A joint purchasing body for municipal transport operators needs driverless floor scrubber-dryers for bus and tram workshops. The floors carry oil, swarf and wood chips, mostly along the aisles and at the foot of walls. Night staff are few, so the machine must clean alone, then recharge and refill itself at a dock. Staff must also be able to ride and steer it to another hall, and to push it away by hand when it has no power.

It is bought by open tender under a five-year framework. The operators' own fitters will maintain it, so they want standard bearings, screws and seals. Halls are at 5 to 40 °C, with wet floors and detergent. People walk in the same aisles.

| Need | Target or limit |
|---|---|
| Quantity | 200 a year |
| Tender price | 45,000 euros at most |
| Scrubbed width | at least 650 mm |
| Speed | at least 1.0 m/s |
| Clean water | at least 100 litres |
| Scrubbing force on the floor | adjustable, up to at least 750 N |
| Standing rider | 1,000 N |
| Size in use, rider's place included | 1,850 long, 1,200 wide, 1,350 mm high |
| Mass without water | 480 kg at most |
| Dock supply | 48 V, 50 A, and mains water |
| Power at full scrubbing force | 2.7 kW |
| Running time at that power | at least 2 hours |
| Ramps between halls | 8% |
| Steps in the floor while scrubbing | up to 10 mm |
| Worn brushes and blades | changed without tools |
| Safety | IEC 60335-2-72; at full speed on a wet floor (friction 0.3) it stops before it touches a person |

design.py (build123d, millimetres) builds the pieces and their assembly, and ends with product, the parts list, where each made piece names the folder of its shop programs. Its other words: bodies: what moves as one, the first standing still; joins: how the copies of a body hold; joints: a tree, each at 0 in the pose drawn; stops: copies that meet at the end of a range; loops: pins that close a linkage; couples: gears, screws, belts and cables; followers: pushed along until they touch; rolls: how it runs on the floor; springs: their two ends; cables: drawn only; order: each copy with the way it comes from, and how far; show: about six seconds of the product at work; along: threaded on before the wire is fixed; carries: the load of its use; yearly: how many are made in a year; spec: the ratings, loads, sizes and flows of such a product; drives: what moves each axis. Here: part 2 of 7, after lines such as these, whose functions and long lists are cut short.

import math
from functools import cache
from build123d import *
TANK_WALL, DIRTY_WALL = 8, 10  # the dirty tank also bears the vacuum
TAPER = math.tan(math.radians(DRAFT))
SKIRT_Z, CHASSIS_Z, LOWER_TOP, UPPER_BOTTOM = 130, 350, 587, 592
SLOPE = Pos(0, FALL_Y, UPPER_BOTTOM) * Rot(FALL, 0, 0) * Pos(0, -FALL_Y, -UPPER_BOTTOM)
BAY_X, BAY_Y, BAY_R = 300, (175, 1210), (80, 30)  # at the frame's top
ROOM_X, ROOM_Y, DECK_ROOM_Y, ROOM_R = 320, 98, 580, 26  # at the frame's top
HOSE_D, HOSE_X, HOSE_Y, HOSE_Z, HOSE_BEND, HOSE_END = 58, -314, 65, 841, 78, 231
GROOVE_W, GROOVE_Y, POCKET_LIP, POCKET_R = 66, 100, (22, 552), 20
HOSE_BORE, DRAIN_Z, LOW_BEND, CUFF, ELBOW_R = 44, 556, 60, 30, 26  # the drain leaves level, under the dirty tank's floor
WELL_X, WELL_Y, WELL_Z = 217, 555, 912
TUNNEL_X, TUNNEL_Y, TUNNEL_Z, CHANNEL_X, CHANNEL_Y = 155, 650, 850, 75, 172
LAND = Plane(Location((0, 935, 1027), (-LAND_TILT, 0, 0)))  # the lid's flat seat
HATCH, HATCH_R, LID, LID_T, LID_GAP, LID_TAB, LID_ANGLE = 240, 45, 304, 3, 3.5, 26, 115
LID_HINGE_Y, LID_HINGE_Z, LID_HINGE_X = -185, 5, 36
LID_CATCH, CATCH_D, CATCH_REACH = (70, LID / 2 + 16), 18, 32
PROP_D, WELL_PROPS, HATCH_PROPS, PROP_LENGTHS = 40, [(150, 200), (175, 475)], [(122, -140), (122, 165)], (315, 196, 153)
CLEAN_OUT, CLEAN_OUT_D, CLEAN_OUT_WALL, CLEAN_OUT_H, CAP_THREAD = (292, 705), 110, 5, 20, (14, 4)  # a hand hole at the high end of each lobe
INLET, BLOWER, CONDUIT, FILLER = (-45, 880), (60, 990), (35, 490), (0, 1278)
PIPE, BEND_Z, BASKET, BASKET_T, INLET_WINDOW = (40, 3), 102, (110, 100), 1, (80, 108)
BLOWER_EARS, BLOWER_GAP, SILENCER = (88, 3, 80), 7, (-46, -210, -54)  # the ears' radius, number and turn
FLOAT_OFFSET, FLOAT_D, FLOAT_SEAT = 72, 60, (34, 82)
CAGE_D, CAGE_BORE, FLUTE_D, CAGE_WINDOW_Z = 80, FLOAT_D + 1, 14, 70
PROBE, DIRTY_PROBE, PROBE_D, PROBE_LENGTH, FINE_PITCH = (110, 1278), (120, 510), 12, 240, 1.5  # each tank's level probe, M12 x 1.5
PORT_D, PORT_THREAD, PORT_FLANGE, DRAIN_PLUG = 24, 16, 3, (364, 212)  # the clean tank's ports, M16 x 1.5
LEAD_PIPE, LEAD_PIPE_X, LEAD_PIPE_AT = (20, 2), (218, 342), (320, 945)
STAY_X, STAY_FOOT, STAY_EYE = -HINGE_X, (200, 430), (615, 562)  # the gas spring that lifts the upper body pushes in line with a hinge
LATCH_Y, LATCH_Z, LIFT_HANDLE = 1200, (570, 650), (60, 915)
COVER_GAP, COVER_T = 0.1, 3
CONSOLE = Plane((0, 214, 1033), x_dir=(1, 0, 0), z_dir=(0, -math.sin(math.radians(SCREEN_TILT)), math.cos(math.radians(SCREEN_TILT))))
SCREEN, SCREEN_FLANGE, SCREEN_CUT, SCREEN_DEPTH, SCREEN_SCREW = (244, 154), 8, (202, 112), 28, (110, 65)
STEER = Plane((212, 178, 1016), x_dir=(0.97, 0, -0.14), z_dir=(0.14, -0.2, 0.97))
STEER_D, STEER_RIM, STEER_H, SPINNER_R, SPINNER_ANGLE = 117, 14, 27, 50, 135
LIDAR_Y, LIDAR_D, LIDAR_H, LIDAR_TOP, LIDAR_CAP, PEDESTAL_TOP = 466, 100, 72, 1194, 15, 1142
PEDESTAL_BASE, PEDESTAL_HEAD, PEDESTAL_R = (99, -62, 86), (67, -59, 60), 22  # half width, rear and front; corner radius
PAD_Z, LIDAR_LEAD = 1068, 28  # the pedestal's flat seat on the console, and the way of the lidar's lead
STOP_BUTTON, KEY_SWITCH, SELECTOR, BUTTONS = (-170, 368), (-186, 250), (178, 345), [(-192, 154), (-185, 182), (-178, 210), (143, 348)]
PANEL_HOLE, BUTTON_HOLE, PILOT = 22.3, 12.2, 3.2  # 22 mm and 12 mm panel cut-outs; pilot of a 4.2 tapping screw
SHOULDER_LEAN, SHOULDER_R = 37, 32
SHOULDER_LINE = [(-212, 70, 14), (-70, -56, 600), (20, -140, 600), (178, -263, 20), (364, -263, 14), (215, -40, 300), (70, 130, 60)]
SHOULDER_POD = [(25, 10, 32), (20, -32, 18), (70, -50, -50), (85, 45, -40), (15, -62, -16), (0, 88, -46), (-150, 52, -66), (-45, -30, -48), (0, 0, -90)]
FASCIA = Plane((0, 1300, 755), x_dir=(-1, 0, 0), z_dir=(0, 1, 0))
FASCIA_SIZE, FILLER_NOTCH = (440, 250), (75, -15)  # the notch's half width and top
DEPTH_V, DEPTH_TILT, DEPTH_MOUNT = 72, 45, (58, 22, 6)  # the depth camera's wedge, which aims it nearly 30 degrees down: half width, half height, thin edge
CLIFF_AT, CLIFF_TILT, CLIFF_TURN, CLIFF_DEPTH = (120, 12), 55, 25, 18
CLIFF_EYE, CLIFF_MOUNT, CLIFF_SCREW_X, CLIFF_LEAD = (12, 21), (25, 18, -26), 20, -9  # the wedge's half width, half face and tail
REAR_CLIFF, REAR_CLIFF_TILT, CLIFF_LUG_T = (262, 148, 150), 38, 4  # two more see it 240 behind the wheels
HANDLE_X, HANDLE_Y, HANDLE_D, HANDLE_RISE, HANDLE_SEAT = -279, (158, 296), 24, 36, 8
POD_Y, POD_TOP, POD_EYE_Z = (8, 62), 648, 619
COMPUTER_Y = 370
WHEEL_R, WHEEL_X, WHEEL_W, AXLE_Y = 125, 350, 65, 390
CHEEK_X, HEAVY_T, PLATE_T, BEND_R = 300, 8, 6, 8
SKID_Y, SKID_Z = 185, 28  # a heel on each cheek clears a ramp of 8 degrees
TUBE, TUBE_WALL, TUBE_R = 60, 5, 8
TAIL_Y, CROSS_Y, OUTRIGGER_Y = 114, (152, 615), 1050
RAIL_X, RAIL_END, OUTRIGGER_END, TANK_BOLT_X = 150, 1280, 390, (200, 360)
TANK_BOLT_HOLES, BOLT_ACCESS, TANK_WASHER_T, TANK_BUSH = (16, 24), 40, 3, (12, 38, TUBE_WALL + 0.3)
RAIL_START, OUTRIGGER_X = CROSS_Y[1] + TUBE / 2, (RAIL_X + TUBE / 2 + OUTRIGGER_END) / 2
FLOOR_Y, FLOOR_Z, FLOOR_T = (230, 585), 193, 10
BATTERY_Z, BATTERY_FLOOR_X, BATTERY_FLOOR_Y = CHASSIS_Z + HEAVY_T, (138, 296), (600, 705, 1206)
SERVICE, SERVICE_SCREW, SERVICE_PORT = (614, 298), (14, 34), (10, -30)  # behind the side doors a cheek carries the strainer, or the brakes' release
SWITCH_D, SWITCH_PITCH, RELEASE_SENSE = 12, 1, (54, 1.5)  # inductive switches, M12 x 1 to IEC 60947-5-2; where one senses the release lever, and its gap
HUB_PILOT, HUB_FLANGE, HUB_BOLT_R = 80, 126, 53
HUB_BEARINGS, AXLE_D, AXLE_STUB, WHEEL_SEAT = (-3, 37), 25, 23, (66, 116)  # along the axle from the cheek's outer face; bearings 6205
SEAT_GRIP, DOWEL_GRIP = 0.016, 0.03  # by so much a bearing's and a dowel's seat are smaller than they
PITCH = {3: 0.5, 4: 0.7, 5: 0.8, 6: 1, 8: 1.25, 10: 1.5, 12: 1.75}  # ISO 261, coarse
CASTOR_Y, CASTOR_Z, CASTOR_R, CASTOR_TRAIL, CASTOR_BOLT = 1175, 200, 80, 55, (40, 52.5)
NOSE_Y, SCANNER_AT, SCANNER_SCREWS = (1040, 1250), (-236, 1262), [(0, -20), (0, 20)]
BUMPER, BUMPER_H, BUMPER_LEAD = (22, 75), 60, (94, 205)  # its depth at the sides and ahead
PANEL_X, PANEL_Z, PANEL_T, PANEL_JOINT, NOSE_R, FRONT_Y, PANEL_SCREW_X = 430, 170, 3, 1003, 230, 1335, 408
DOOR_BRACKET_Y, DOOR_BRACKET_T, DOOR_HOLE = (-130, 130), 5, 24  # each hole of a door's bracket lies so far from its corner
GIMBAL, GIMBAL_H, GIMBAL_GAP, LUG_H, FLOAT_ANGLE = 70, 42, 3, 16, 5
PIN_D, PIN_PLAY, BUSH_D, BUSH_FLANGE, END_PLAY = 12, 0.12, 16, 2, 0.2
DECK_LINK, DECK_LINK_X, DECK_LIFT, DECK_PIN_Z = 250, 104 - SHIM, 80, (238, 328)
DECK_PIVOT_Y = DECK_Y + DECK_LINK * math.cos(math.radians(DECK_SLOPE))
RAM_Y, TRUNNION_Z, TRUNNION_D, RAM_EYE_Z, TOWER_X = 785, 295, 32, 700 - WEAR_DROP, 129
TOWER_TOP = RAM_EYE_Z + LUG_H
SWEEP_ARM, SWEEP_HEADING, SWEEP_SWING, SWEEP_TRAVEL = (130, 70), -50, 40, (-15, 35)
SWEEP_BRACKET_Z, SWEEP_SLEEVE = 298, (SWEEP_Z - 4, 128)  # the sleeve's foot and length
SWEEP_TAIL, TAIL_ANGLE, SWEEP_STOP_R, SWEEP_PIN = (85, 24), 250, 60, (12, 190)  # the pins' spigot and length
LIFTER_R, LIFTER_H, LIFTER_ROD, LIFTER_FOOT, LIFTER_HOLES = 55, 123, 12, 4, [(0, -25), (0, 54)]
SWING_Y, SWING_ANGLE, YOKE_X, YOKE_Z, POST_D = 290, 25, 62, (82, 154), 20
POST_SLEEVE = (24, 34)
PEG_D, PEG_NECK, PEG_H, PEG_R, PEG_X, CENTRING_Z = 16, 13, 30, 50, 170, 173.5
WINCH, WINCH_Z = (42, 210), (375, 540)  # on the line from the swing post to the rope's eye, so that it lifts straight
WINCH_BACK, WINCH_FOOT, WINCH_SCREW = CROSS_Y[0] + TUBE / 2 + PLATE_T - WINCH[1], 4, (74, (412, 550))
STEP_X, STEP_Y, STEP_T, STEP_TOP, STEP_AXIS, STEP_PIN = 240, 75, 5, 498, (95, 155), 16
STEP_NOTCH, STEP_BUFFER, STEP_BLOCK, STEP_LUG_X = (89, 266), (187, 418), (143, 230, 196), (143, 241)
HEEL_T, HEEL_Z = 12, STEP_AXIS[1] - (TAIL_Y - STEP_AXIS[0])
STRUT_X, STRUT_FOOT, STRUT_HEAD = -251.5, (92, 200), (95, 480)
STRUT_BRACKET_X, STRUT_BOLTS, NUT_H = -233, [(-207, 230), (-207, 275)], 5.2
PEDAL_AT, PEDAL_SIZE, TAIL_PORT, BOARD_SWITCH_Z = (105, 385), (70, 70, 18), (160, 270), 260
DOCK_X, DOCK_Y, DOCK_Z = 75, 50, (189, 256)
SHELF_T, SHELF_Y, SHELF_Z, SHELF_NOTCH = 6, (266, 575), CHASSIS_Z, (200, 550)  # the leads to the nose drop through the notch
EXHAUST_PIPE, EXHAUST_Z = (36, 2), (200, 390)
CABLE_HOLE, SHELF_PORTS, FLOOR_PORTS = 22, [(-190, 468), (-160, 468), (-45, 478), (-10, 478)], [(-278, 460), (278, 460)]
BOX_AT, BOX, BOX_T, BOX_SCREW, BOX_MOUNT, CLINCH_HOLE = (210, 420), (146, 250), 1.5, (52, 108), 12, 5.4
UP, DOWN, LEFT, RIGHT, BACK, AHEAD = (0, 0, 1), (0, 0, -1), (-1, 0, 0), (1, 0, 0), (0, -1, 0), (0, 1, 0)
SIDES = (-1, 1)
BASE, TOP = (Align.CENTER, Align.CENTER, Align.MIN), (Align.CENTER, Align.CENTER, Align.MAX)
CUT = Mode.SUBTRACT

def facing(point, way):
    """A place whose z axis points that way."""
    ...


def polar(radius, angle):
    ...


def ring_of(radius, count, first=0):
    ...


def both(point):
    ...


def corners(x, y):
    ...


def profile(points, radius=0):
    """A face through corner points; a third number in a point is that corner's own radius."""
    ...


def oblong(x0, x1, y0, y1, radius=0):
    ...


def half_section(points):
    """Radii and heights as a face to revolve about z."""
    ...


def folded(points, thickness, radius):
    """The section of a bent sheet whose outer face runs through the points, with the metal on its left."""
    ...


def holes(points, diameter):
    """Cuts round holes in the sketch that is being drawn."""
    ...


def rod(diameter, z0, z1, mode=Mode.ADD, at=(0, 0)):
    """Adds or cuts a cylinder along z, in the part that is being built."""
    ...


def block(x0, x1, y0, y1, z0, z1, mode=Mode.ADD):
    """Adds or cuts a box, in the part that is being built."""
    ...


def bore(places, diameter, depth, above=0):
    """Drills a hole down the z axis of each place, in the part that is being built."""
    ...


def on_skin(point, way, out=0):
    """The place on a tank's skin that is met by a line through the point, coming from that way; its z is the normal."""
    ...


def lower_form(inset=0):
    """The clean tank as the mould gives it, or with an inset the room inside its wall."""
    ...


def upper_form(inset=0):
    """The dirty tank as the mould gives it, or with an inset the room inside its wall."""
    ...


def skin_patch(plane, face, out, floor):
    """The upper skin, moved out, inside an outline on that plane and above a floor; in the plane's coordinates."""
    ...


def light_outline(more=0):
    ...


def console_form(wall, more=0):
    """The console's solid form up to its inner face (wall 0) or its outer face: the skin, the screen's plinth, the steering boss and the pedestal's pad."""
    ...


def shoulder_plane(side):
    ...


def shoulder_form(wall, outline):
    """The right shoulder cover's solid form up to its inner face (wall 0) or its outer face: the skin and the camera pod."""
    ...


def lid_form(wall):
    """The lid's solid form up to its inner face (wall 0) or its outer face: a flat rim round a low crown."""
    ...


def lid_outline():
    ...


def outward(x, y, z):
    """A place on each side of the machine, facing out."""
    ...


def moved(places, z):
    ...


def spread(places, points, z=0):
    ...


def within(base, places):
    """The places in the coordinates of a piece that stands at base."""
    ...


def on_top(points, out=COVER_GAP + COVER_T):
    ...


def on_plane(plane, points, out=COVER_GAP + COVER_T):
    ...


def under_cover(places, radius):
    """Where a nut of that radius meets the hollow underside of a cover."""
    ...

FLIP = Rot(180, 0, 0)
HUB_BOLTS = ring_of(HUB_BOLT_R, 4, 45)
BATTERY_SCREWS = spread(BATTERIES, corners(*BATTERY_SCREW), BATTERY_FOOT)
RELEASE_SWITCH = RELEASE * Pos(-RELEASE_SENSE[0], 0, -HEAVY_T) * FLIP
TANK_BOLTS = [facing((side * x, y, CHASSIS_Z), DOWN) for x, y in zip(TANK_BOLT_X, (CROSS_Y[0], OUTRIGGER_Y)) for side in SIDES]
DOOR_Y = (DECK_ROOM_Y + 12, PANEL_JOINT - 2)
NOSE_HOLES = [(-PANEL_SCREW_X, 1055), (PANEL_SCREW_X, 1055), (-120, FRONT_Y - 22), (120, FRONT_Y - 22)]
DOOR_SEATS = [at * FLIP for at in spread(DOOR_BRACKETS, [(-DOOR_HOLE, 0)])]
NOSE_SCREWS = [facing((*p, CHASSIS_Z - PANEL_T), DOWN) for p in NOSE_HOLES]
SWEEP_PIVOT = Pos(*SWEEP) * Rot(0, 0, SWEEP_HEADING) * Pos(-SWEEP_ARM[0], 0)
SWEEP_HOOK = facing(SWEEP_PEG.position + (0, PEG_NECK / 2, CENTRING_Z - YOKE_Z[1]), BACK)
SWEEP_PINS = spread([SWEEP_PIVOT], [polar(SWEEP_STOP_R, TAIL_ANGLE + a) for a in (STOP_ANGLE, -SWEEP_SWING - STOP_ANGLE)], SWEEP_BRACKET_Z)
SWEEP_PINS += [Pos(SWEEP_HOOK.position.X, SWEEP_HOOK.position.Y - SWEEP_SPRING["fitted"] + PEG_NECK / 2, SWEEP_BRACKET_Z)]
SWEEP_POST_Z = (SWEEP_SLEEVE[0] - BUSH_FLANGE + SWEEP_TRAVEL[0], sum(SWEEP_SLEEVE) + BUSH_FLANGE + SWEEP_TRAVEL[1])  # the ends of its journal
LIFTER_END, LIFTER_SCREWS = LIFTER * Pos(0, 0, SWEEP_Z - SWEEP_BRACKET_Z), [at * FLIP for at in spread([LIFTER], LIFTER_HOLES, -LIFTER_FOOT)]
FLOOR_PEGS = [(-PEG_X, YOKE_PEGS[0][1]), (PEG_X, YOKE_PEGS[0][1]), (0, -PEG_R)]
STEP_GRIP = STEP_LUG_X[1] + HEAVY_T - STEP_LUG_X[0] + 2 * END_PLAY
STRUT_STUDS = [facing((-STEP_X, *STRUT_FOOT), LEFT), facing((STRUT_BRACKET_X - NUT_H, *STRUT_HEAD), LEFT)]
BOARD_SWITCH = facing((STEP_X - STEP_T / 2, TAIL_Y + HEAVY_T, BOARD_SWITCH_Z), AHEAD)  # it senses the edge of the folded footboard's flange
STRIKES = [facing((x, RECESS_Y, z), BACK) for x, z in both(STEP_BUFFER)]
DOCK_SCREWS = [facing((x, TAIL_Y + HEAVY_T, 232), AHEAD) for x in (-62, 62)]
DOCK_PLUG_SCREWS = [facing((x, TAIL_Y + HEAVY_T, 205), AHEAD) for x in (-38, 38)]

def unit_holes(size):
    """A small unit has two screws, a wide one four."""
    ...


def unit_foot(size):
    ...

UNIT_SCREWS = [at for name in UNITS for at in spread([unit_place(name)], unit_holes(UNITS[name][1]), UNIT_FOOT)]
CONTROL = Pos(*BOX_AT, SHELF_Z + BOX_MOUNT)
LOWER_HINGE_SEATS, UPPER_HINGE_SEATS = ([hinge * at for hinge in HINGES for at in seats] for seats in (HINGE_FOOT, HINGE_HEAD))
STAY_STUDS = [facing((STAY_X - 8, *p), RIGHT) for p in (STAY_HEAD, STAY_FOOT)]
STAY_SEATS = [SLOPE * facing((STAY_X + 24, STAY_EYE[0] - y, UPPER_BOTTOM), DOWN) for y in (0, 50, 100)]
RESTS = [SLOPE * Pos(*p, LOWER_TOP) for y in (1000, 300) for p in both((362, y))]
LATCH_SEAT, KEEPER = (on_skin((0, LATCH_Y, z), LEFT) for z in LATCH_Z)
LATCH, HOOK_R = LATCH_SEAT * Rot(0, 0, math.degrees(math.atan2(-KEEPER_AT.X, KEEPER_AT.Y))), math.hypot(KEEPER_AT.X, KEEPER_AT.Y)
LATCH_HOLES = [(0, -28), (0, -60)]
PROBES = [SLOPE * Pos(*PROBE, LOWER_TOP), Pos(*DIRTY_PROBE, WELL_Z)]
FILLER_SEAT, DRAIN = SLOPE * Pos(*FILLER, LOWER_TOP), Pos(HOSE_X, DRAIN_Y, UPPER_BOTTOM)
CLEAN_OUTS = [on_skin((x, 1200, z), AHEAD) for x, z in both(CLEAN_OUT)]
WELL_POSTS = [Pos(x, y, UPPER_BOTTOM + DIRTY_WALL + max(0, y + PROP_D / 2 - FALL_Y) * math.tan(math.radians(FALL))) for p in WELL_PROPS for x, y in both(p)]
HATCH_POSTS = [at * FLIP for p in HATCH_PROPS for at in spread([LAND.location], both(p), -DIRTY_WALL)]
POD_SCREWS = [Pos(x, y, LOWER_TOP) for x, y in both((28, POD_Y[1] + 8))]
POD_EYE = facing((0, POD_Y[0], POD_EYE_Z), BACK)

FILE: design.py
OUTLETS = [facing((side * (ROOM_X + TAPER * (CHASSIS_Z - 168)), 200, 168), (-side, 0, -TAPER)) for side in SIDES]
# Two outlets, the dock's inlet and two drains
TANK_PORTS = [*OUTLETS, facing((BAY_X + TAPER * (550 - CHASSIS_Z), 280, 550), (-1, 0, TAPER)), *[facing((*p, SKIRT_Z), DOWN) for p in both(DRAIN_PLUG)]]
BARBS, PLUGS = moved(TANK_PORTS[:3], PORT_FLANGE), moved(TANK_PORTS[3:], PORT_FLANGE)
LOWER_INSERTS = LOWER_HINGE_SEATS + DOOR_SEATS + moved(NOSE_SCREWS, -PANEL_T) + STRIKES + spread([LATCH], LATCH_HOLES)

CONSOLE_SCREWS = on_top([*both((247, 245)), *both((247, 400)), *both((150, 582))]) + [on_skin((x, 200, z), BACK, COVER_GAP + COVER_T) for x, z in ((-246, 896), (0, 902), (246, 896))]
SHOULDER_SEATS = [(-184, 63), (-50, 88), (150, -20), (316, -247)]
SHOULDER_SCREWS = [at for side in SIDES for at in on_plane(shoulder_plane(side), [(side * u, v) for u, v in SHOULDER_SEATS])]
FASCIA_SCREWS = on_plane(FASCIA, [p for v in (-110, -20, 70) for p in both((FASCIA_SIZE[0] / 2 - 14, v))])
COVER_SCREWS = CONSOLE_SCREWS + SHOULDER_SCREWS + FASCIA_SCREWS
SONARS = on_plane(FASCIA, both((150, -80)), 2 * COVER_GAP + COVER_T)
DEPTH_SEAT = on_plane(FASCIA, [(0, DEPTH_V)], 2 * COVER_GAP + COVER_T)[0]
DEPTH_CAMERA = DEPTH_SEAT * Pos(0, DEPTH_MOUNT[1] / 2, DEPTH_MOUNT[2] + DEPTH_MOUNT[1] / 2) * Rot(-DEPTH_TILT, 0, 0)
DEPTH_SCREWS = [at * FLIP for at in spread([DEPTH_CAMERA], both((32, 0)), -COVER_T)]
CLIFF_SEATS = [on_plane(FASCIA, [(k * CLIFF_AT[0], CLIFF_AT[1])], 2 * COVER_GAP + COVER_T)[0] * Rot(0, 0, k * CLIFF_TURN) for k in (1, 0, -1)]
CLIFF_FACE = Pos(0, *CLIFF_EYE) * Rot(-CLIFF_TILT, 0, 0)
FRONT_CLIFFS = [at * CLIFF_FACE for at in CLIFF_SEATS]
REAR_CLIFFS = [Pos(side * REAR_CLIFF[0], *REAR_CLIFF[1:]) * Rot(0, 180 - side * REAR_CLIFF_TILT, 0) for side in SIDES]
MOUNT_SCREWS = under_cover(spread([DEPTH_SEAT], both((48, 0))) + spread(CLIFF_SEATS, both((CLIFF_SCREW_X, 0))), 4)
SWITCHES, PUSH_BUTTONS = on_top([STOP_BUTTON, KEY_SWITCH, SELECTOR]), on_top(BUTTONS)
PEDESTAL_SCREWS = [facing((x, LIDAR_Y + y, PAD_Z - COVER_T), DOWN) for x, y in both((88, -30)) + both((88, 52))]
HANDLE_FEET = on_top([(HANDLE_X, y) for y in HANDLE_Y], 0) + [on_skin((x, 1200, z), AHEAD) for x, z in both(LIFT_HANDLE)]
SCREEN_SCREWS = [at * FLIP for at in spread([CONSOLE.location], corners(*SCREEN_SCREW), -COVER_T)]
SPINNER = STEER.location * Pos(*polar(SPINNER_R, SPINNER_ANGLE), STEER_H + STEER_RIM / 2)
LIDAR = Pos(0, LIDAR_Y, LIDAR_TOP - LIDAR_H)
COMPUTER, COMPUTER_SIZE = Pos(0, COMPUTER_Y, WELL_Z) * Rot(0, 0, 90), (130, 200, 55)
COMPUTER_SEATS = spread([COMPUTER], unit_holes(COMPUTER_SIZE))
BLOWER_SEATS = [facing((BLOWER[0] + x, BLOWER[1] + y, TUNNEL_Z), DOWN) for x, y in ring_of(*BLOWER_EARS)]
STANDPIPE = Pos(*BLOWER, TUNNEL_Z + DIRTY_WALL)
CAGE = STANDPIPE * Pos(0, -FLOAT_OFFSET, 0)
FLOAT, FLOAT_RISE = CAGE * Pos(0, 0, FLOAT_D / 2), FLOAT_SEAT[1] - FLOAT_D / 2 - math.sqrt(FLOAT_D**2 - FLOAT_SEAT[0] ** 2) / 2
HOSE_CLIPS = [facing((x, GROOVE_Y, HOSE_Z), BACK) for x in (-190, 140)]
LID_HINGE = LAND.location * Pos(0, LID_HINGE_Y, LID_HINGE_Z)
LID_SCREWS = spread([LAND.location], both((LID_HINGE_X, -LID / 2 - 14)), LID_GAP + LID_T)
LAND_SCREWS = spread([LAND.location], both((LID_HINGE_X, LID_HINGE_Y - 20)))
LID_CATCHES = spread([LAND.location], both(LID_CATCH))
UPPER_INSERTS = UPPER_HINGE_SEATS + HANDLE_FEET + COMPUTER_SEATS + BLOWER_SEATS + STAY_SEATS + [KEEPER] + LID_CATCHES
COVER_INSERTS = moved(COVER_SCREWS, -COVER_T - COVER_GAP) + HOSE_CLIPS + LAND_SCREWS
# Each shoulder camera's lead runs dry through a pipe, from under its cover to the console well
CAMERA_PORTS = outward(LEAD_PIPE_X[1], *LEAD_PIPE_AT)


def shoulder_eye(side):
    """The camera's seat on the pod's front facet, in the cover's coordinates."""
    a, b, c = (Vector(side * u, v, h) for u, v, h in SHOULDER_POD[:3])
    normal, sides = (b - a).cross(c - a).normalized() * side, ((b - c).length, (c - a).length, (a - b).length)
    return facing((a * sides[0] + b * sides[1] + c * sides[2]) / sum(sides) + normal * SHOULDER_R, normal)


CAMERAS = [shoulder_plane(side).location * shoulder_eye(side) for side in SIDES] + [POD_EYE]


# ---------------------------------------------------------------- tanks and covers
TANK_DEPTH, DIRTY_DEPTH, DRILL_RUN = TANK_WALL + 3, DIRTY_WALL + 3, 10  # a drill comes from so far off, as the skin slants
LOWER_SEATS = {4: POD_SCREWS, 6: LOWER_INSERTS, 8: TANK_BOLTS}
UPPER_SEATS = {4: COVER_INSERTS, 6: UPPER_INSERTS}
BOSS_SHOULDER, BOSS_RIM, POINT_SLOPE = 3, 2, math.tan(math.radians(31))  # a boss's flange lies flush, on the cone that a 118 degree drill leaves


def insert_size(d):
    return 3 * d, 2 * d + 4


def insert_holes(seats):
    """Places, diameters and depths of the holes in which the threaded bosses are spin-welded."""
    return [(places, insert_size(d)[0], insert_size(d)[1] + 1) for d, places in seats.items()]


def flange_outline(d):
    """Radii and heights of a boss's flange, from its shank up to its rim."""
    r = insert_size(d)[0] / 2
    return [(r, -BOSS_RIM - BOSS_SHOULDER * POINT_SLOPE), (r + BOSS_SHOULDER, -BOSS_RIM)]


def sink_flanges(seats):
    """Cuts the seats of the bosses' flanges, in the part that is being built."""
    cutters = []
    for d, places in seats.items():
        root, rim = flange_outline(d)
        drill = Solid.revolve(half_section([(0, root[1] - root[0] * POINT_SLOPE), rim, (rim[0], 1), (0, 1)]), 360, Axis.Z)
        cutters += [at * drill for at in places]
    add(cutters, mode=CUT, clean=False)


def drill_out(groups, run=1):
    """Drills each group of places to its diameter and depth, in the part that is being built."""
    add([at * Pos(0, 0, -depth) * Solid.make_cylinder(diameter / 2, depth + run) for places, diameter, depth in groups for at in places], mode=CUT, clean=False)


def clean_tank_holes():
    """Places, diameters and depths of what is drilled after moulding."""
    return insert_holes(LOWER_SEATS) + [(places, d, TANK_DEPTH) for places, d in ((RESTS, 8), (TANK_PORTS, PORT_D), ([FILLER_SEAT], 50))]


def make_clean_tank():
    with BuildPart() as tank:
        add(lower_form(), clean=False)
        add(lower_form(TANK_WALL), mode=CUT, clean=False)
        drill_out([*clean_tank_holes(), (PROBES[:1], PROBE_D, TANK_DEPTH)])
        sink_flanges(LOWER_SEATS)
    return tank.part


def dirty_tank_holes():
    """Places, diameters and depths of what is drilled after moulding."""
    ports = [facing((*p, TUNNEL_Z), DOWN) for p in (INLET, BLOWER, CONDUIT)] + [Pos(*CONDUIT, WELL_Z)]
    posts = [Pos(at.position.X, at.position.Y, WELL_Z) for at in WELL_POSTS]
    posts += [at * Pos(0, 0, (at.position.Z - TUNNEL_Z) / LAND.z_dir.Z) for at in HATCH_POSTS]
    return insert_holes(UPPER_SEATS) + [
        (ports, PIPE[0], DIRTY_DEPTH),
        (posts, PROP_D, 2 * DIRTY_WALL),
        ([DRAIN * FLIP], HOSE_BORE, DIRTY_DEPTH),
        (CLEAN_OUTS, CLEAN_OUT_D, 3 * DIRTY_WALL),
        (CAMERA_PORTS, LEAD_PIPE[0], LEAD_PIPE_X[1] - LEAD_PIPE_X[0]),
    ]


def make_dirty_tank():
    with BuildPart() as tank:
        add(upper_form(), clean=False)
        add(upper_form(DIRTY_WALL), mode=CUT, clean=False)
        with BuildSketch(Plane(LAND.origin)):
            RectangleRounded(HATCH, HATCH, HATCH_R)
        extrude(amount=30, both=True, mode=CUT, clean=False)
        drill_out([*dirty_tank_holes(), (PROBES[1:], PROBE_D, DIRTY_DEPTH)], DRILL_RUN)
        sink_flanges(UPPER_SEATS)
    return tank.part


def console_holes():
    """Places and diameters of what is drilled after trimming."""
    under = moved([at * FLIP for at in PEDESTAL_SCREWS + SCREEN_SCREWS], COVER_T)
    groups = [(CONSOLE_SCREWS + under, 4.5), (SWITCHES + [STEER.location], PANEL_HOLE), (PUSH_BUTTONS, BUTTON_HOLE), ([Pos(0, LIDAR_Y + LIDAR_LEAD, PAD_Z)], 25)]
    return [(within(CONSOLE.location, places), diameter) for places, diameter in groups]


def make_console():
    with BuildPart() as console:
        add(console_form(COVER_T))
        add(console_form(0, 2), mode=CUT)
        with BuildSketch():
            RectangleRounded(*SCREEN_CUT, 8)
            add(light_outline())
        extrude(amount=120, both=True, mode=CUT)
        for places, diameter in console_holes():
            bore(places, diameter, COVER_T + 3, 1)
    return console.part


def shoulder_holes(side):
    screws = SHOULDER_SCREWS[len(SHOULDER_SEATS) :] if side > 0 else SHOULDER_SCREWS[: len(SHOULDER_SEATS)]
    return [(within(shoulder_plane(side).location, screws), 4.5), ([shoulder_eye(side)], PANEL_HOLE)]


@cache
def make_right_shoulder():
    with BuildPart() as cover:
        add(shoulder_form(COVER_T, profile(SHOULDER_LINE)))
        add(shoulder_form(0, oblong(-230, 390, -290, 150)), mode=CUT)
        for places, diameter in shoulder_holes(1):
            bore(places, diameter, COVER_T + 3, 1)
    return cover.part


def make_left_shoulder():
    with BuildPart() as cover:
        mirror(make_right_shoulder(), about=Plane.YZ)
    return cover.part


def fascia_outline(more=0):
    return oblong(-FASCIA_SIZE[0] / 2 - more, FASCIA_SIZE[0] / 2 + more, -FASCIA_SIZE[1] / 2 - more, FASCIA_SIZE[1] / 2 + more)


def filler_notch():
    return oblong(-FILLER_NOTCH[0], FILLER_NOTCH[0], -FASCIA_SIZE[1] / 2 - 22, FILLER_NOTCH[1], 20)


def fascia_holes():
    groups = [(FASCIA_SCREWS + moved([at * FLIP for at in MOUNT_SCREWS], COVER_T), 4.5), ([*SONARS, DEPTH_SEAT * Pos(0, -8, 0), *spread(CLIFF_SEATS, [(0, CLIFF_LEAD)])], PANEL_HOLE)]
    return [(within(FASCIA.location, places), diameter) for places, diameter in groups]


def make_fascia():
    with BuildPart() as fascia:
        add(skin_patch(FASCIA, fascia_outline(), COVER_GAP + COVER_T, -160))
        add(skin_patch(FASCIA, fascia_outline(2), COVER_GAP, -170), mode=CUT)
        extrude(filler_notch(), amount=100, both=True, mode=CUT)
        for places, diameter in fascia_holes():
            bore(places, diameter, COVER_T + 3, 1)
    return fascia.part


def make_camera_mount():
    (x, y, thin), seat = DEPTH_MOUNT, DEPTH_SEAT.inverse() * DEPTH_CAMERA
    with BuildPart() as wedge:
        with BuildSketch(Plane.YZ):
            add(profile([(-y, 0), (y, 0), (y, thin, 2), (0, thin + y, 2), (-y, y, 6)]))
        extrude(amount=x, both=True)
        bore([seat], 14, 40)
        bore(within(DEPTH_SEAT, DEPTH_SCREWS), 4.5, COVER_T)
        bore(within(DEPTH_SEAT, DEPTH_SCREWS), 8.5, 0, 40)
        bore(within(DEPTH_SEAT, MOUNT_SCREWS[:2]), PILOT, 15)
    return wedge.part


def make_cliff_mount():
    x, half, tail = CLIFF_MOUNT

    def side(inset, radius):
        low, high = (tuple((CLIFF_FACE * Pos(0, way * (half - inset), -inset)).position)[1:] for way in (1, -1))
        roof = high[1] - (high[0] - tail - inset) / math.tan(math.radians(CLIFF_TILT))
        return profile([(tail + inset, 0, 0), (low[0], 0, 0), low, high, (tail + inset, roof)], radius)

    with BuildPart() as wedge:
        extrude(Plane.YZ * side(0, 3), amount=x, both=True)
        extrude(Plane.YZ * side(COVER_T, 0), amount=half - COVER_T, both=True, mode=CUT)
        bore([CLIFF_FACE], PANEL_HOLE, COVER_T)
        for p in both((CLIFF_SCREW_X, 0)):
            rod(PILOT, 0, 12, CUT, p)
    return wedge.part


def lid_holes():
    return [(within(LAND.offset(LID_GAP).location, LID_SCREWS), 3.4)]


def make_lid():
    with BuildPart() as lid:
        add(lid_form(LID_T))
        add(lid_form(0), mode=CUT)
        with BuildSketch():
            add(lid_outline())
        extrude(amount=50, mode=Mode.INTERSECT)
        for places, diameter in lid_holes():
            bore(places, diameter, LID_T + 3, 1)
    return lid.part


def make_lid_gasket():  # soft closed-cell EPDM, ASTM D1056 2A1, 5 thick; hinge and catches squeeze it by 30%, with 80 to 140 N on each catch
    with BuildPart() as gasket:
        with BuildSketch():
            RectangleRounded(HATCH + 44, HATCH + 44, HATCH_R + 27)
            RectangleRounded(HATCH + 10, HATCH + 10, HATCH_R + 10, mode=CUT)
        extrude(amount=5)
    return gasket.part


def make_blower_gasket():  # squeezed by 30%, so that it follows the roof under vacuum
    with BuildPart() as gasket:
        with BuildSketch():
            Circle(42)
            Circle(PIPE[0] / 2 + 1, mode=CUT)
        extrude(amount=BLOWER_GAP + 3)
    return gasket.part


def pedestal_form(inset):
    """The pedestal's solid form, or that form moved in by so much; z = 0 is the lidar's seat."""
    with BuildPart() as form:
        for z, (x, rear, front) in ((PAD_Z, PEDESTAL_BASE), (PEDESTAL_TOP, PEDESTAL_HEAD)):
            with BuildSketch(Plane.XY.offset(z - LIDAR.position.Z)):
                add(oblong(inset - x, x - inset, rear + inset, front - inset, PEDESTAL_R - inset))
        loft()
        if inset:
            split(bisect_by=Plane.XY.offset(PEDESTAL_TOP - LIDAR.position.Z - inset), keep=Keep.BOTTOM)
        fillet(form.faces().sort_by(Axis.Z)[-1].edges(), 6 - inset)
    return form.part


def lidar_cup(out):
    """The drafted pocket in which the lidar stands, grown by so much."""
    with BuildPart() as cup:
        with BuildSketch(Plane.XY.offset(-out)):
            Circle(LIDAR_D / 2 - 1 + out)
        extrude(amount=30, taper=-1.5)
        fillet(cup.faces().sort_by(Axis.Z)[0].edges(), 0.8 + out)
    return cup.part


def make_pedestal():
    seats = moved(within(LIDAR, PEDESTAL_SCREWS), -COVER_T)
    with BuildPart() as hollow:
        add(pedestal_form(COVER_T))
        add(lidar_cup(COVER_T), mode=CUT)
        with Locations(*seats):
            Cone(4, 3.6, 40, align=TOP, mode=CUT)
    with BuildPart() as pilots:
        with Locations(*seats):
            Cone(1.3, 1.7, 40, align=TOP)
        add(pedestal_form(COVER_T - 0.8), mode=Mode.INTERSECT)
    with BuildPart() as pedestal:
        add(pedestal_form(0))
        add(hollow.part, mode=CUT)
        add(lidar_cup(0), mode=CUT)
        rod(6.6, -COVER_T, 0, CUT)
        rod(18, -COVER_T, 0, CUT, (0, LIDAR_LEAD))
        add(pilots.part, mode=CUT)
    return pedestal.part


def make_rear_pod():
    height, eye = POD_TOP - LOWER_TOP, POD_EYE_Z - LOWER_TOP

    def hump(inset):
        with BuildPart() as form:
            with BuildSketch(Plane.XZ):
                add(profile([(-52 + inset, 0), (52 - inset, 0), (36 - inset, height - inset, 20 - inset), (-36 + inset, height - inset, 20 - inset)]))
            extrude(amount=-100)
            with BuildSketch(Plane.YZ):
                add(profile([(POD_Y[0] + inset, 0), (POD_Y[1] - inset, 0), (POD_Y[1] - inset, height + 1 - inset, 34 - inset), (POD_Y[0] + inset, height + 1 - inset)]))
            extrude(amount=60, both=True, mode=Mode.INTERSECT)
        return form.part

    with BuildPart() as pod:
        add(hump(0))
        block(-38, 38, POD_Y[1] - 4, POD_Y[1] + 15, 0, 3)
        add(hump(COVER_T), mode=CUT)
        with BuildSketch(Plane.XZ.offset(-POD_Y[0])), Locations((0, eye)):
            Circle(27)
        extrude(amount=8, taper=25)
        with Locations(facing((0, POD_Y[0], eye), BACK)):
            Cone(16, 21, 8, align=BASE, mode=CUT)
        bore([facing((0, POD_Y[0], eye), BACK)], PANEL_HOLE, COVER_T + 1)
        block(-4, 4, POD_Y[1] - 6, POD_Y[1] + 16, 0, 8, CUT)
        bore([Pos(at.position.X, at.position.Y, 3) for at in POD_SCREWS], 4.5, 3)
    return pod.part


def make_steering_wheel():
    rim_r, top = (STEER_D - STEER_RIM) / 2, STEER_H + STEER_RIM / 2
    with BuildPart() as wheel:
        revolve(half_section([(0, 10), (14, 10), (rim_r, STEER_H - 5), (rim_r, STEER_H + 1), (22, 19), (14, 22), (0, 22)]), Axis.Z)
        with Locations((0, 0, STEER_H)):
            Torus(rim_r, STEER_RIM / 2)
        rod(16, STEER_H - 6, top, at=polar(SPINNER_R, SPINNER_ANGLE))
        rod(7, top - 10.5, top, CUT, polar(SPINNER_R, SPINNER_ANGLE))
        with BuildSketch(Plane.XY.offset(10)):
            add(flatted(10.2, 4.1))
        extrude(amount=8, mode=CUT)
        rod(5.5, 18, 22, CUT)
    return wheel.part


def flatted(diameter, flat):
    """A round section with one flat, that far from the axis."""
    with BuildSketch() as section:
        Circle(diameter / 2)
        with Locations((flat, 0)):
            Rectangle(diameter, diameter, align=(Align.MIN, Align.CENTER), mode=CUT)
    return section.face()


def bow_handle(places):
    feet = within(places[0], places)
    ends, ways = [at.position for at in feet], [Plane(at).z_dir for at in feet]
    along, up = (ends[1] - ends[0]).normalized(), Plane(places[0].inverse()).z_dir
    rise = (ways[0] + ways[1] + up * 3).normalized()
    with BuildPart() as handle:
        start, stop = ends[0] + ways[0] * 14, ends[1] + ways[1] * 14
        bow = Edge.make_bezier(start, start + rise * (1.3 * HANDLE_RISE) + along * 14, stop + rise * (1.3 * HANDLE_RISE) - along * 14, stop)
        with BuildSketch(Plane(start, z_dir=bow % 0)):
            Circle(HANDLE_D / 2)
        sweep(path=bow)
        with Locations(*moved(feet, 0.1)):
            Cone(16, 14, 20, align=BASE)
        bore(moved(feet, HANDLE_SEAT), 6.6, HANDLE_SEAT + 1)
        bore(moved(feet, HANDLE_SEAT), 12.6, 0, 70)
    return handle.part


def make_grab_handle():
    return bow_handle(HANDLE_FEET[:2])


def make_lift_handle():  # tips the upper body
    return bow_handle(HANDLE_FEET[2:])


def make_dock_hood():
    depth, height = TAIL_Y - DOCK_Y, DOCK_Z[1] - DOCK_Z[0]
    with BuildPart() as hood:
        with BuildSketch(Plane.YZ):
            add(profile([(0, 0), (0, height), (-depth, height, 36), (-depth, 0)]))
        extrude(amount=DOCK_X, both=True)
        fillet([e for e in hood.edges() if abs(e.center().X) > DOCK_X - 1 and e.center().Y < -1 and e.center().Z > 1], 6)
        with BuildSketch(Plane.YZ):
            add(profile([(0, 0), (0, height - 3), (3 - depth, height - 3, 33), (3 - depth, 0)]))
        extrude(amount=DOCK_X - 4, both=True, mode=CUT)
        for at in DOCK_SCREWS:
            x, z = at.position.X, at.position.Z - DOCK_Z[0]
            block(x - 9, x + 9, -16, 0, z - 7, z + 7)
            bore([facing((x, 0, z), AHEAD)], PILOT, 14)
    return hood.part


def cage_holes():
    """Wide windows let the air in over the ball. Under it are small holes only, so that water lifts it and the draught doesn't."""
    return [([facing((*polar(CAGE_D / 2, a), z), (*polar(1, a), 0)) for a in range(30, 360, step)], diameter) for z, step, diameter in ((CAGE_WINDOW_Z, 60, 20), (5, 120, 4))]


def cage_flutes():
    """They keep the pressure under the ball the same as over it."""
    return [facing((*p, 0), DOWN) for p in ring_of(CAGE_BORE / 2, 6, 30)]


def make_float_cage():  # the ball rises in it and shuts the seat, with the water 12 under its windows and 22 under the inlet's
    r, (seat, high) = CAGE_BORE / 2, FLOAT_SEAT
    with BuildPart() as cage:
        spigot = [(PIPE[0] / 2, high + 4), (PIPE[0] / 2, BEND_Z - 1), (PIPE[0] / 2 - 1, BEND_Z), (seat / 2, BEND_Z), (seat / 2, high)]
        revolve(half_section([(r, 0), (CAGE_D / 2, 0), (CAGE_D / 2, high + 4), *spigot, (r, high)]), Axis.Z)
        bore(cage_flutes(), FLUTE_D, CAGE_WINDOW_Z)
        for places, diameter in cage_holes():
            bore(places, diameter, 14, 1)
    return cage.part


def make_standpipe():  # the blower draws through it
    with BuildPart() as pipe:
        rod(PIPE[0], -DIRTY_DEPTH, BEND_Z)
        rod(PIPE[0] - 2 * PIPE[1], -DIRTY_DEPTH, BEND_Z, CUT)
    return pipe.part


def make_basket():  # drops over the inlet pipe
    half, high = BASKET[0] / 2, BASKET[1]
    with BuildPart() as basket:
        for side in (Plane.XZ, Plane.YZ):
            with BuildSketch(side):
                add(folded([(-half, high), (-half, 0), (half, 0), (half, high)], BASKET_T, BASKET_T))
            extrude(amount=half - 4, both=True)
        for side in (Plane.XZ, Plane.YZ):
            with BuildSketch(side), Locations((0, high / 2 + 2)), GridLocations(12, 0, 8, 1):
                Rectangle(4, high - 18)
            extrude(amount=half, both=True, mode=CUT)
        rod(PIPE[0] + 1, 0, BASKET_T, CUT)
    return basket.part


def make_conduit():  # takes the harness through the dirty tank
    with BuildPart() as pipe:
        rod(PIPE[0], 0, WELL_Z - TUNNEL_Z + 12)
        rod(PIPE[0] - 2 * PIPE[1], 0, WELL_Z - TUNNEL_Z + 12, CUT)
    return pipe.part


def tank_post(length):
    with BuildPart() as post:
        rod(PROP_D, 0, length)
    return post.part


def make_well_post():  # between the floor and the console well
    return tank_post(PROP_LENGTHS[0])


def make_rear_hatch_post():  # between the lid's seat and the tunnel's roof
    return tank_post(PROP_LENGTHS[1])


def make_front_hatch_post():
    return tank_post(PROP_LENGTHS[2])


def make_lead_pipe():
    with BuildPart() as pipe:
        rod(LEAD_PIPE[0], LEAD_PIPE_X[0] - LEAD_PIPE_X[1], 0)
        rod(LEAD_PIPE[0] - 2 * LEAD_PIPE[1], LEAD_PIPE_X[0] - LEAD_PIPE_X[1], 0, CUT)
    return pipe.part


def make_stay_bracket():
    x, (y, z) = STAY_STUDS[0].position.X - PLATE_T, STAY_EYE
    seats = within(SLOPE, STAY_SEATS)
    with BuildPart() as bracket:
        with BuildSketch(Plane.XZ.offset(-y - 14)):
            add(folded([(x + 20, UPPER_BOTTOM), (x, UPPER_BOTTOM), (x, z - 16)], PLATE_T, BEND_R))
        extrude(amount=28)
        block(x + 20, x + 56, seats[-1].position.Y - 14, y + 14, UPPER_BOTTOM - PLATE_T, UPPER_BOTTOM)
        bore(moved(seats, PLATE_T), 6.6, PLATE_T)
        bore(within(SLOPE, STAY_STUDS[:1]), 6, PLATE_T)
    return bracket.part


def make_side_door():  # comes off by two knurled screws
    half = (DOOR_Y[1] - DOOR_Y[0]) / 2
    with BuildPart() as door:
        with BuildSketch(Plane.YZ):
            add(oblong(-half, half, PANEL_Z - CHASSIS_Z, -2, 5))
            holes([(y, -DOOR_HOLE) for y in DOOR_BRACKET_Y], 6.6)
        extrude(amount=-PANEL_T)
    return door.part


def make_door_bracket():
    leg = DOOR_HOLE + 10
    with BuildPart() as bracket:
        with BuildSketch(Plane.XZ):
            add(folded([(0, -leg), (0, 0), (-leg, 0)], DOOR_BRACKET_T, DOOR_BRACKET_T))
        extrude(amount=15, both=True)
        bore([Pos(-DOOR_HOLE, 0, 0)], 6.6, DOOR_BRACKET_T)
        bore([facing((0, 0, -DOOR_HOLE), RIGHT)], 6, DOOR_BRACKET_T)
    return bracket.part


def nose_band(out, thickness):
    """The plan of a band that runs round the nose, that far outside the skirt's face."""
    x, y = PANEL_X + out, FRONT_Y + out
    return folded([(x, PANEL_JOINT), (x, y), (-x, y), (-x, PANEL_JOINT)], thickness, NOSE_R + out - thickness)

def make_nose_skirt():
    top = CHASSIS_Z - 14
    with BuildPart() as skirt:
        with BuildSketch(Plane.XY.offset(PANEL_Z)):
            add(nose_band(0, PANEL_T))
        extrude(amount=top - PANEL_Z)
        tab = folded([(0, top), (0, CHASSIS_Z), (-34, CHASSIS_Z)], PANEL_T, PANEL_T)
        for (x, y), turn in zip(NOSE_HOLES, (180, 0, 90, 90)):
            edge = (math.copysign(PANEL_X, x), y) if turn != 90 else (x, FRONT_Y)
            extrude(Pos(*edge) * Rot(0, 0, turn) * (Plane.XZ * tab), amount=25, both=True)
        bore([Pos(*p, CHASSIS_Z) for p in NOSE_HOLES], 6.6, PANEL_T)
        bore([facing((BUMPER_LEAD[0], FRONT_Y, BUMPER_LEAD[1]), AHEAD)], 12, PANEL_T)
    return skirt.part


# ---------------------------------------------------------------- footboard
def make_footboard():
    (y, z), shoulder, front = STEP_AXIS, STEP_TOP - 30, STEP_AXIS[0] + 18
    foot, inner = z - 18, STEP_X - 2 * STEP_T
    with BuildPart() as board:
        with BuildSketch(Plane.XY.offset(foot)):
            add(folded([(-STEP_X, front), (-STEP_X, STEP_Y), (STEP_X, STEP_Y), (STEP_X, front)], STEP_T, STEP_T + 1))
        extrude(amount=shoulder - foot)
        with BuildSketch(Plane.YZ):
            add(profile([(STEP_Y, foot), (front, foot, 17.9), (front, 330), (front - 5, 345), (front - 5, shoulder - 22, 6), (STEP_Y + 12, shoulder), (STEP_Y, shoulder)]))
        extrude(amount=STEP_X, both=True, mode=Mode.INTERSECT)
        with BuildSketch(Plane.XZ.offset(-STEP_Y - STEP_T)):
            add(profile([(-inner + 4, shoulder), (inner - 4, shoulder), (inner - 4, STEP_TOP, 24), (-inner + 4, STEP_TOP, 24)]))
        extrude(amount=STEP_T)
        with BuildSketch(Plane.XZ.offset(-STEP_Y - STEP_T)):
            half = [(STEP_BLOCK[0], foot), (STEP_BLOCK[0], 172, 4), (STEP_NOTCH[0], 172, 4), (*STEP_NOTCH, 16)]
            add(profile(half + [(-p[0], *p[1:]) for p in reversed(half)]))
            with Locations((0, STEP_TOP - 26 + 152)):
                Circle(152)
            with Locations(*both(STEP_BUFFER)):
                Circle(4.5)
        extrude(amount=STEP_T, mode=CUT)
        bore(outward(STEP_X, y, z), STEP_PIN, STEP_T)
        bore(STRUT_STUDS[:1], 6.2, STEP_T)
    return board.part


def make_heel_block():  # meets the tail plate when the footboard is down
    with BuildPart() as heel:
        with BuildSketch():
            RectangleRounded(STEP_BLOCK[1] - STEP_BLOCK[0], STEP_BLOCK[2] - HEEL_Z, 3)
        extrude(amount=HEEL_T)
    return heel.part


def make_tread():  # with a window for the pedal, and a way for its lead
    (x, z), (wide, long) = PEDAL_AT, unit_foot(PEDAL_SIZE)
    with BuildPart() as tread:
        with BuildSketch():
            add(oblong(-165, 165, STEP_NOTCH[1] + 10, STEP_TOP - 40, 12))
            with Locations(PEDAL_AT):
                RectangleRounded(wide + 10, long + 10, 8, mode=CUT)
            add(oblong(x + 17, x + 27, STEP_NOTCH[1], z), mode=CUT)
        extrude(amount=3)
    return tread.part


def make_pedal_plate():
    with BuildPart() as plate:
        with BuildSketch():
            RectangleRounded(*unit_foot(PEDAL_SIZE), 5)
            holes(unit_holes(PEDAL_SIZE), 5)
        extrude(amount=PLATE_T)
    return plate.part


def make_strut_bracket():  # stands behind the footboard, and takes the gas spring's pull to the tail plate
    x, (y, z), foot = STRUT_BRACKET_X, STRUT_HEAD, STRUT_BOLTS[0][1] - 14
    with BuildPart() as bracket:
        with BuildSketch(Plane.XY.offset(foot)):
            add(folded([(x + 38, TAIL_Y), (x, TAIL_Y), (x, y - 9)], STEP_T, STEP_T))
        extrude(amount=CHASSIS_Z - 5 - foot)
        with BuildSketch(Plane.YZ.offset(x)):
            add(profile([(y - 9, foot), (y + 8, foot), (y + 8, z + 10, 6), (y - 9, z + 10, 6)]))
            holes([STRUT_HEAD], 6)
        extrude(amount=STEP_T)
        bore([facing((a, TAIL_Y, b), AHEAD) for a, b in STRUT_BOLTS], 6, STEP_T)
    return bracket.part


def make_step_lug():
    reach = TAIL_Y - STEP_AXIS[0]
    with BuildPart() as lug:
        with BuildSketch():
            Circle(14)
            add(oblong(0, reach, -14, 14))
            Circle(STEP_PIN / 2, mode=CUT)
        extrude(amount=HEAVY_T)
    return lug.part


def make_step_pin():
    r, g = (STEP_PIN - 0.2) / 2, STEP_GRIP
    with BuildPart() as pin:
        revolve(half_section([(0, 46), (11, 46), (12, 45), (12, 0), (r, 0), (r, -g), (6, -g), (6, -g - 1.35), (r, -g - 1.35), (r, -g - 4), (r - 1, -g - 5), (0, -g - 5)]), Axis.Z)
    return pin.part


# ---------------------------------------------------------------- frame
def make_cheek():
    y0, y1, (_, eye_y, eye_z) = TAIL_Y + HEAVY_T, CROSS_Y[1] + TUBE / 2, RELEASE_SWITCH.position
    with BuildPart() as cheek:
        with BuildSketch():
            add(profile([(y0, 128), (SKID_Y - 20, 128, 10), (SKID_Y, SKID_Z, 12), (SKID_Y + 50, SKID_Z, 30), (300, 55, 30), (460, 55, 30), (500, 185, 20), (FLOOR_Y[1], 185, 8), (FLOOR_Y[1], 244, 15), (y1, 244, 10), (y1, CHASSIS_Z), (y0, CHASSIS_Z)]))
            holes([(AXLE_Y, WHEEL_R)], HUB_PILOT + 0.3)
            SlotCenterPoint((y1, eye_z), (eye_y, eye_z), 28)
            holes([(eye_y, eye_z)], SWITCH_D)
            holes([(AXLE_Y + y, WHEEL_R + z) for y, z in HUB_BOLTS], 11)
            holes([tuple(OUTLETS[0].position)[1:]], 52)
            with Locations(SERVICE):
                holes(both(SERVICE_SCREW), 5)
                with Locations((0, SERVICE_PORT[1])):
                    SlotCenterToCenter(2 * SERVICE_PORT[0], 22, mode=CUT)
            add(oblong(270, 530, 235, 315, 25), mode=CUT)
        extrude(amount=HEAVY_T)
    return cheek.part


def box_tube(length, bolt_holes=(), hole=0):
    with BuildPart() as tube:
        with BuildSketch(Plane.YZ):
            RectangleRounded(TUBE, TUBE, TUBE_R)
            RectangleRounded(TUBE - 2 * TUBE_WALL, TUBE - 2 * TUBE_WALL, TUBE_R - TUBE_WALL, mode=CUT)
        extrude(amount=length / 2, both=True)
        if bolt_holes:
            bore([Pos(x, 0, TUBE / 2) for x in bolt_holes], hole, TUBE_WALL)
            bore([facing((x, 0, -TUBE / 2), DOWN) for x in bolt_holes], BOLT_ACCESS, TUBE_WALL)  # lets the washer or bush through
    return tube.part


def make_cross_tube():
    return box_tube(2 * CHEEK_X, (-TANK_BOLT_X[0], TANK_BOLT_X[0]), TANK_BOLT_HOLES[0])


def make_rail():
    return box_tube(RAIL_END - RAIL_START)


def make_outrigger():
    return box_tube(2 * (OUTRIGGER_END - OUTRIGGER_X), (TANK_BOLT_X[1] - OUTRIGGER_X,), TANK_BOLT_HOLES[1])


def make_tank_bush():  # its neck is longer than the tube's wall is thick, so that the bolt holds the tank down without clamping it
    neck, flange, length = TANK_BUSH
    with BuildPart() as bush:
        revolve(half_section([(4.25, 0), (neck / 2, 0), (neck / 2, length), (flange / 2, length), (flange / 2, length + TANK_WASHER_T), (4.25, length + TANK_WASHER_T)]), Axis.Z)
    return bush.part


def make_base_plate():  # ties the cheeks at the axle, and carries the squeegee's post
    with BuildPart() as plate:
        with BuildSketch():
            add(oblong(-CHEEK_X, CHEEK_X, *FLOOR_Y))
            holes([(0, SWING_Y)], POST_D + 0.2)
            holes([(x, SWING_Y + y) for x, y in FLOOR_PEGS], 8.2)
            holes(FLOOR_PORTS, CABLE_HOLE)
        extrude(amount=FLOOR_T)
    return plate.part


def in_plan(places, rear, front):
    return [(at.position.X, at.position.Y) for at in places if rear < at.position.Y < front]


def make_battery_floor():  # an arm on each rail carries a pack
    (inner, outer), (rear, middle, front) = BATTERY_FLOOR_X, BATTERY_FLOOR_Y
    with BuildPart() as floor:
        with BuildSketch():
            half = [(inner, middle, 10), (inner, front, BAY_R[1]), (outer, front, BAY_R[1]), (outer, rear, 5)]
            add(profile(half + [(-p[0], *p[1:]) for p in reversed(half)]))
            holes(in_plan(BATTERY_SCREWS, rear, front), 8)
            holes(in_plan(UNIT_SCREWS, rear, front), 5)
        extrude(amount=HEAVY_T)
    return floor.part


def make_tail_plate():
    x = CHEEK_X + HEAVY_T
    with BuildPart() as plate:
        with BuildSketch():
            half = [(84, 186, 10), (84, 170, 10), (104, 138, 10), (168, 138, 3), (172, 128, 3), (x, 128), (x, CHASSIS_Z)]  # a swung squeegee leaves the floor, and centres, under its edge
            add(profile(half + [(-p[0], *p[1:]) for p in reversed(half)]))
            holes(STRUT_BOLTS, 6.6)
            holes([TAIL_PORT], CABLE_HOLE)
            holes([(BOARD_SWITCH.position.X, BOARD_SWITCH_Z)], SWITCH_D)
            holes([(at.position.X, at.position.Z) for at in DOCK_SCREWS], 4.5)
            holes([(at.position.X, at.position.Z) for at in DOCK_PLUG_SCREWS], 5.5)
            add(oblong(-26, 26, 196, 214, 8), mode=CUT)
        extrude(amount=HEAVY_T)
    return plate.part


def make_cliff_lug():  # stands on the tail plate
    back = TAIL_Y + HEAVY_T - REAR_CLIFF[1]
    with BuildPart() as lug:
        with BuildSketch():
            add(profile([(-20, back), (20, back), (20, 20, 8), (-20, 20, 8)]))
            Circle(PANEL_HOLE / 2, mode=CUT)
        extrude(amount=CLIFF_LUG_T)
    return lug.part


def make_nose_bracket():  # carries the castor and the deck's links
    x, top = RAIL_X - TUBE / 2, DECK_PIN_Z[1] + DECK_LIFT / 2 + 18
    with BuildPart() as bracket:
        with BuildSketch(Plane.XZ.offset(-NOSE_Y[1])):
            add(folded([(-x, top), (-x, CASTOR_Z), (x, CASTOR_Z), (x, top)], PLATE_T, BEND_R))
        extrude(amount=NOSE_Y[1] - NOSE_Y[0])
        with BuildSketch(Plane.YZ):
            add(profile([(NOSE_Y[0], CASTOR_Z), (NOSE_Y[1], CASTOR_Z), (NOSE_Y[1], CHASSIS_Z - 12, 5), (1120, CHASSIS_Z - 12, 10), (1090, top, 12), (NOSE_Y[0], top, 12)]))
        extrude(amount=x, both=True, mode=Mode.INTERSECT)
        bore([Pos(a, CASTOR_Y + b, CASTOR_Z + PLATE_T) for a, b in corners(*CASTOR_BOLT)], 11, PLATE_T)
        bore([at for z in DECK_PIN_Z for at in outward(x, DECK_PIVOT_Y, z + DECK_LIFT / 2)], PIN_D, PLATE_T)
    return bracket.part


def make_scanner_bracket():  # the scanner hangs from it and looks out under the skirt
    rail = -RAIL_X - TUBE / 2 - SCANNER_AT[0]
    with BuildPart() as bracket:
        with BuildSketch(Plane.XZ):
            add(folded([(-30, 0), (rail, 0), (rail, CHASSIS_Z - 12 - CASTOR_Z)], PLATE_T, BEND_R))
        extrude(amount=36, both=True)
        bore([Pos(*p, PLATE_T) for p in SCANNER_SCREWS], 5.5, PLATE_T)
    return bracket.part


def make_tower_post():
    with BuildPart() as post:
        with BuildSketch():
            add(profile([(-50, 0), (40, 0), (30, TOWER_TOP - CHASSIS_Z), (-30, TOWER_TOP - CHASSIS_Z)]))
        extrude(amount=PLATE_T)
    return post.part


def make_tower_top():  # the deck actuator hangs from it
    with BuildPart() as top:
        with BuildSketch():
            RectangleRounded(2 * TOWER_X + 2 * PLATE_T + 4, 76, 8)
        extrude(amount=FLOOR_T)
    return top.part


def make_lug():
    with BuildPart() as lug:
        with BuildSketch():
            add(profile([(-20, -LUG_H), (20, -LUG_H), (13, 13, 11), (-13, 13, 11)]))
            Circle(PIN_D / 2, mode=CUT)
        extrude(amount=HEAVY_T)
    return lug.part


def make_sweeper_bracket():  # in the corner between the right rail and its outrigger
    x, y = RAIL_X + TUBE / 2, OUTRIGGER_Y + TUBE / 2
    with BuildPart() as bracket:
        with BuildSketch():
            add(profile([(x, y, 0), (235, y, 0), (235, 1185, 30), (290, 1196), (368, 1226), (356, 1256), (294, 1298), (245, 1322), (x, 1322)], 10))
            holes(in_plan([SWEEP_PIVOT], y, FRONT_Y), POST_D + 0.2)
            holes(in_plan(SWEEP_PINS, y, FRONT_Y), SWEEP_PIN[0] + 0.2)
            holes(in_plan(LIFTER_SCREWS, y, FRONT_Y), 5)
        extrude(amount=FLOOR_T)
    return bracket.part


def make_sweeper_post():
    return pivot_post(*(z - SWEEP_BRACKET_Z for z in SWEEP_POST_Z))


def make_sweeper_pin():
    return grooved_peg(*SWEEP_PIN, SWEEP_BRACKET_Z - SWEEP_HOOK.position.Z)


def make_sweeper_sleeve():
    return sleeve(*POST_SLEEVE, SWEEP_SLEEVE[1])


def make_sweeper_arm():  # the actuator's rod hangs through its slot, and lifts it by a washer
    (length, width), (tail, tail_width) = SWEEP_ARM, SWEEP_TAIL
    with BuildPart() as arm:
        with BuildSketch():
            SlotCenterPoint((length / 2, 0), (length, 0), width)
            SlotCenterPoint(polar(tail / 2, TAIL_ANGLE), polar(tail, TAIL_ANGLE), tail_width)
            SlotArc(Edge.make_circle(LIFTER_R, start_angle=-SWEEP_SWING / 2 - 1, end_angle=SWEEP_SWING / 2 + 1), LIFTER_ROD + 3, mode=CUT)
            holes([(0, 0)], POST_SLEEVE[1] + 0.2)
            holes([polar(tail, TAIL_ANGLE)], 8.2)
            holes([(length, 0)], 24)
            holes([(length + x, y) for x, y in corners(18, 18)], 5.5)
        extrude(amount=PLATE_T)
    return arm.part


def make_winch_post():  # carries the squeegee's actuator
    with BuildPart() as post:
        with BuildSketch():
            add(oblong(WINCH[0] - 22, WINCH_SCREW[0] + 14, CHASSIS_Z - 50, WINCH_SCREW[1][1] + 12, 5))
            holes([(WINCH_SCREW[0], z) for z in WINCH_SCREW[1]], 6)
        extrude(amount=PLATE_T)
    return post.part


def make_stay_post():
    (y, z), back = STAY_FOOT, CROSS_Y[0] + TUBE / 2
    with BuildPart() as post:
        with BuildSketch():
            add(profile([(back, CHASSIS_Z - 52), (back + 45, CHASSIS_Z - 52, 10), (y + 16, z + 15, 12), (back, z + 15, 12)]))
            holes([STAY_FOOT], 6)
        extrude(amount=PLATE_T)
    return post.part


def make_exhaust_pipe():  # takes the blower's air out under the electrics' bay
    with BuildPart() as pipe:
        rod(EXHAUST_PIPE[0], *EXHAUST_Z)
        rod(EXHAUST_PIPE[0] - 2 * EXHAUST_PIPE[1], *EXHAUST_Z, CUT)
    return pipe.part


def make_shelf():  # the floor of the electrics' bay, between the cheeks
    with BuildPart() as shelf:
        with BuildSketch():
            add(profile([(-CHEEK_X, SHELF_Y[0]), (CHEEK_X, SHELF_Y[0]), (CHEEK_X, SHELF_NOTCH[1]), (*SHELF_NOTCH, 8), (SHELF_NOTCH[0], SHELF_Y[1], 8), (-CHEEK_X, SHELF_Y[1])]))
            holes(in_plan(UNIT_SCREWS + spread([CONTROL], corners(*BOX_SCREW)), *SHELF_Y), 5)
            holes(SHELF_PORTS, CABLE_HOLE)
        extrude(amount=SHELF_T)
    return shelf.part


def make_swing_post():
    return pivot_post(YOKE_Z[0] + 2 - END_PLAY - FLOOR_Z, YOKE_Z[1] + 4 + BUSH_FLANGE - FLOOR_Z)


def pivot_post(end, under):
    """It hangs from a plate at z = 0; its journal runs from its tapped end up to under its collar."""
    r = (POST_D - 0.12) / 2
    with BuildPart() as post:
        revolve(half_section([(0, FLOOR_T - 1), (POST_D / 2 - 1, FLOOR_T - 1), (POST_D / 2, FLOOR_T - 2), (POST_D / 2, 0), (19, 0), (19, under), (r, under), (r, end + 1), (r - 1, end), (0, end)]), Axis.Z)
        blind_thread(end, 8, 16, 1)
    return post.part


def blind_thread(z, diameter, depth, way):
    """A tapped hole on the axis from the end face at z, going up (way 1) or down; the tap drill runs on to its point."""
    core, deep = diameter - PITCH[diameter], depth + 4 * PITCH[diameter]
    points = [(0, 0), (diameter / 2, 0), (diameter / 2, depth), (core / 2, depth), (core / 2, deep), (0, deep + core * 0.3)]
    revolve(half_section([(r, z + way * h) for r, h in points]), Axis.Z, mode=CUT)


def grooved_peg(spigot, length, groove):
    """It stops a swing, or takes a spring's hook in its groove."""
    r, neck, foot = PEG_D / 2, PEG_NECK / 2, spigot / 2
    with BuildPart() as peg:
        waist = [(r, groove - 1.5), (neck, groove - 1.5), (neck, groove + 1.5), (r, groove + 1.5)]
        revolve(half_section([(0, -5), (foot - 0.5, -5), (foot, -4.5), (foot, 0), (r, 0), *waist, (r, length - 0.5), (r - 0.5, length), (0, length)]), Axis.Z)
    return peg.part


def make_peg():
    return grooved_peg(8, PEG_H, CENTRING_Z - YOKE_Z[1])


# ---------------------------------------------------------------- wheel drives
def make_axle_housing():
    a, b, end, pilot = HUB_BEARINGS[0] + 15, HUB_BEARINGS[1], HUB_BEARINGS[1] + 25, 0.5 - HEAVY_T
    with BuildPart() as housing:
        outside = [(HUB_PILOT / 2 - 1, pilot), (HUB_PILOT / 2, pilot + 1), (HUB_PILOT / 2, 0), (HUB_FLANGE / 2, 0), (HUB_FLANGE / 2, 11), (HUB_FLANGE / 2 - 1, 12), (36, 12), (36, end - 1), (35, end)]
        seat = 26 - SEAT_GRIP / 2
        inside = [(27, end), (seat, end - 1), (seat, b), (22.5, b), (22.5, a), (seat, a), (seat, pilot + 1), (27, pilot)]
        revolve(half_section(outside + inside), Axis.Z)
        bore([Pos(*p, 12) for p in HUB_BOLTS], 11, 12)
    return housing.part
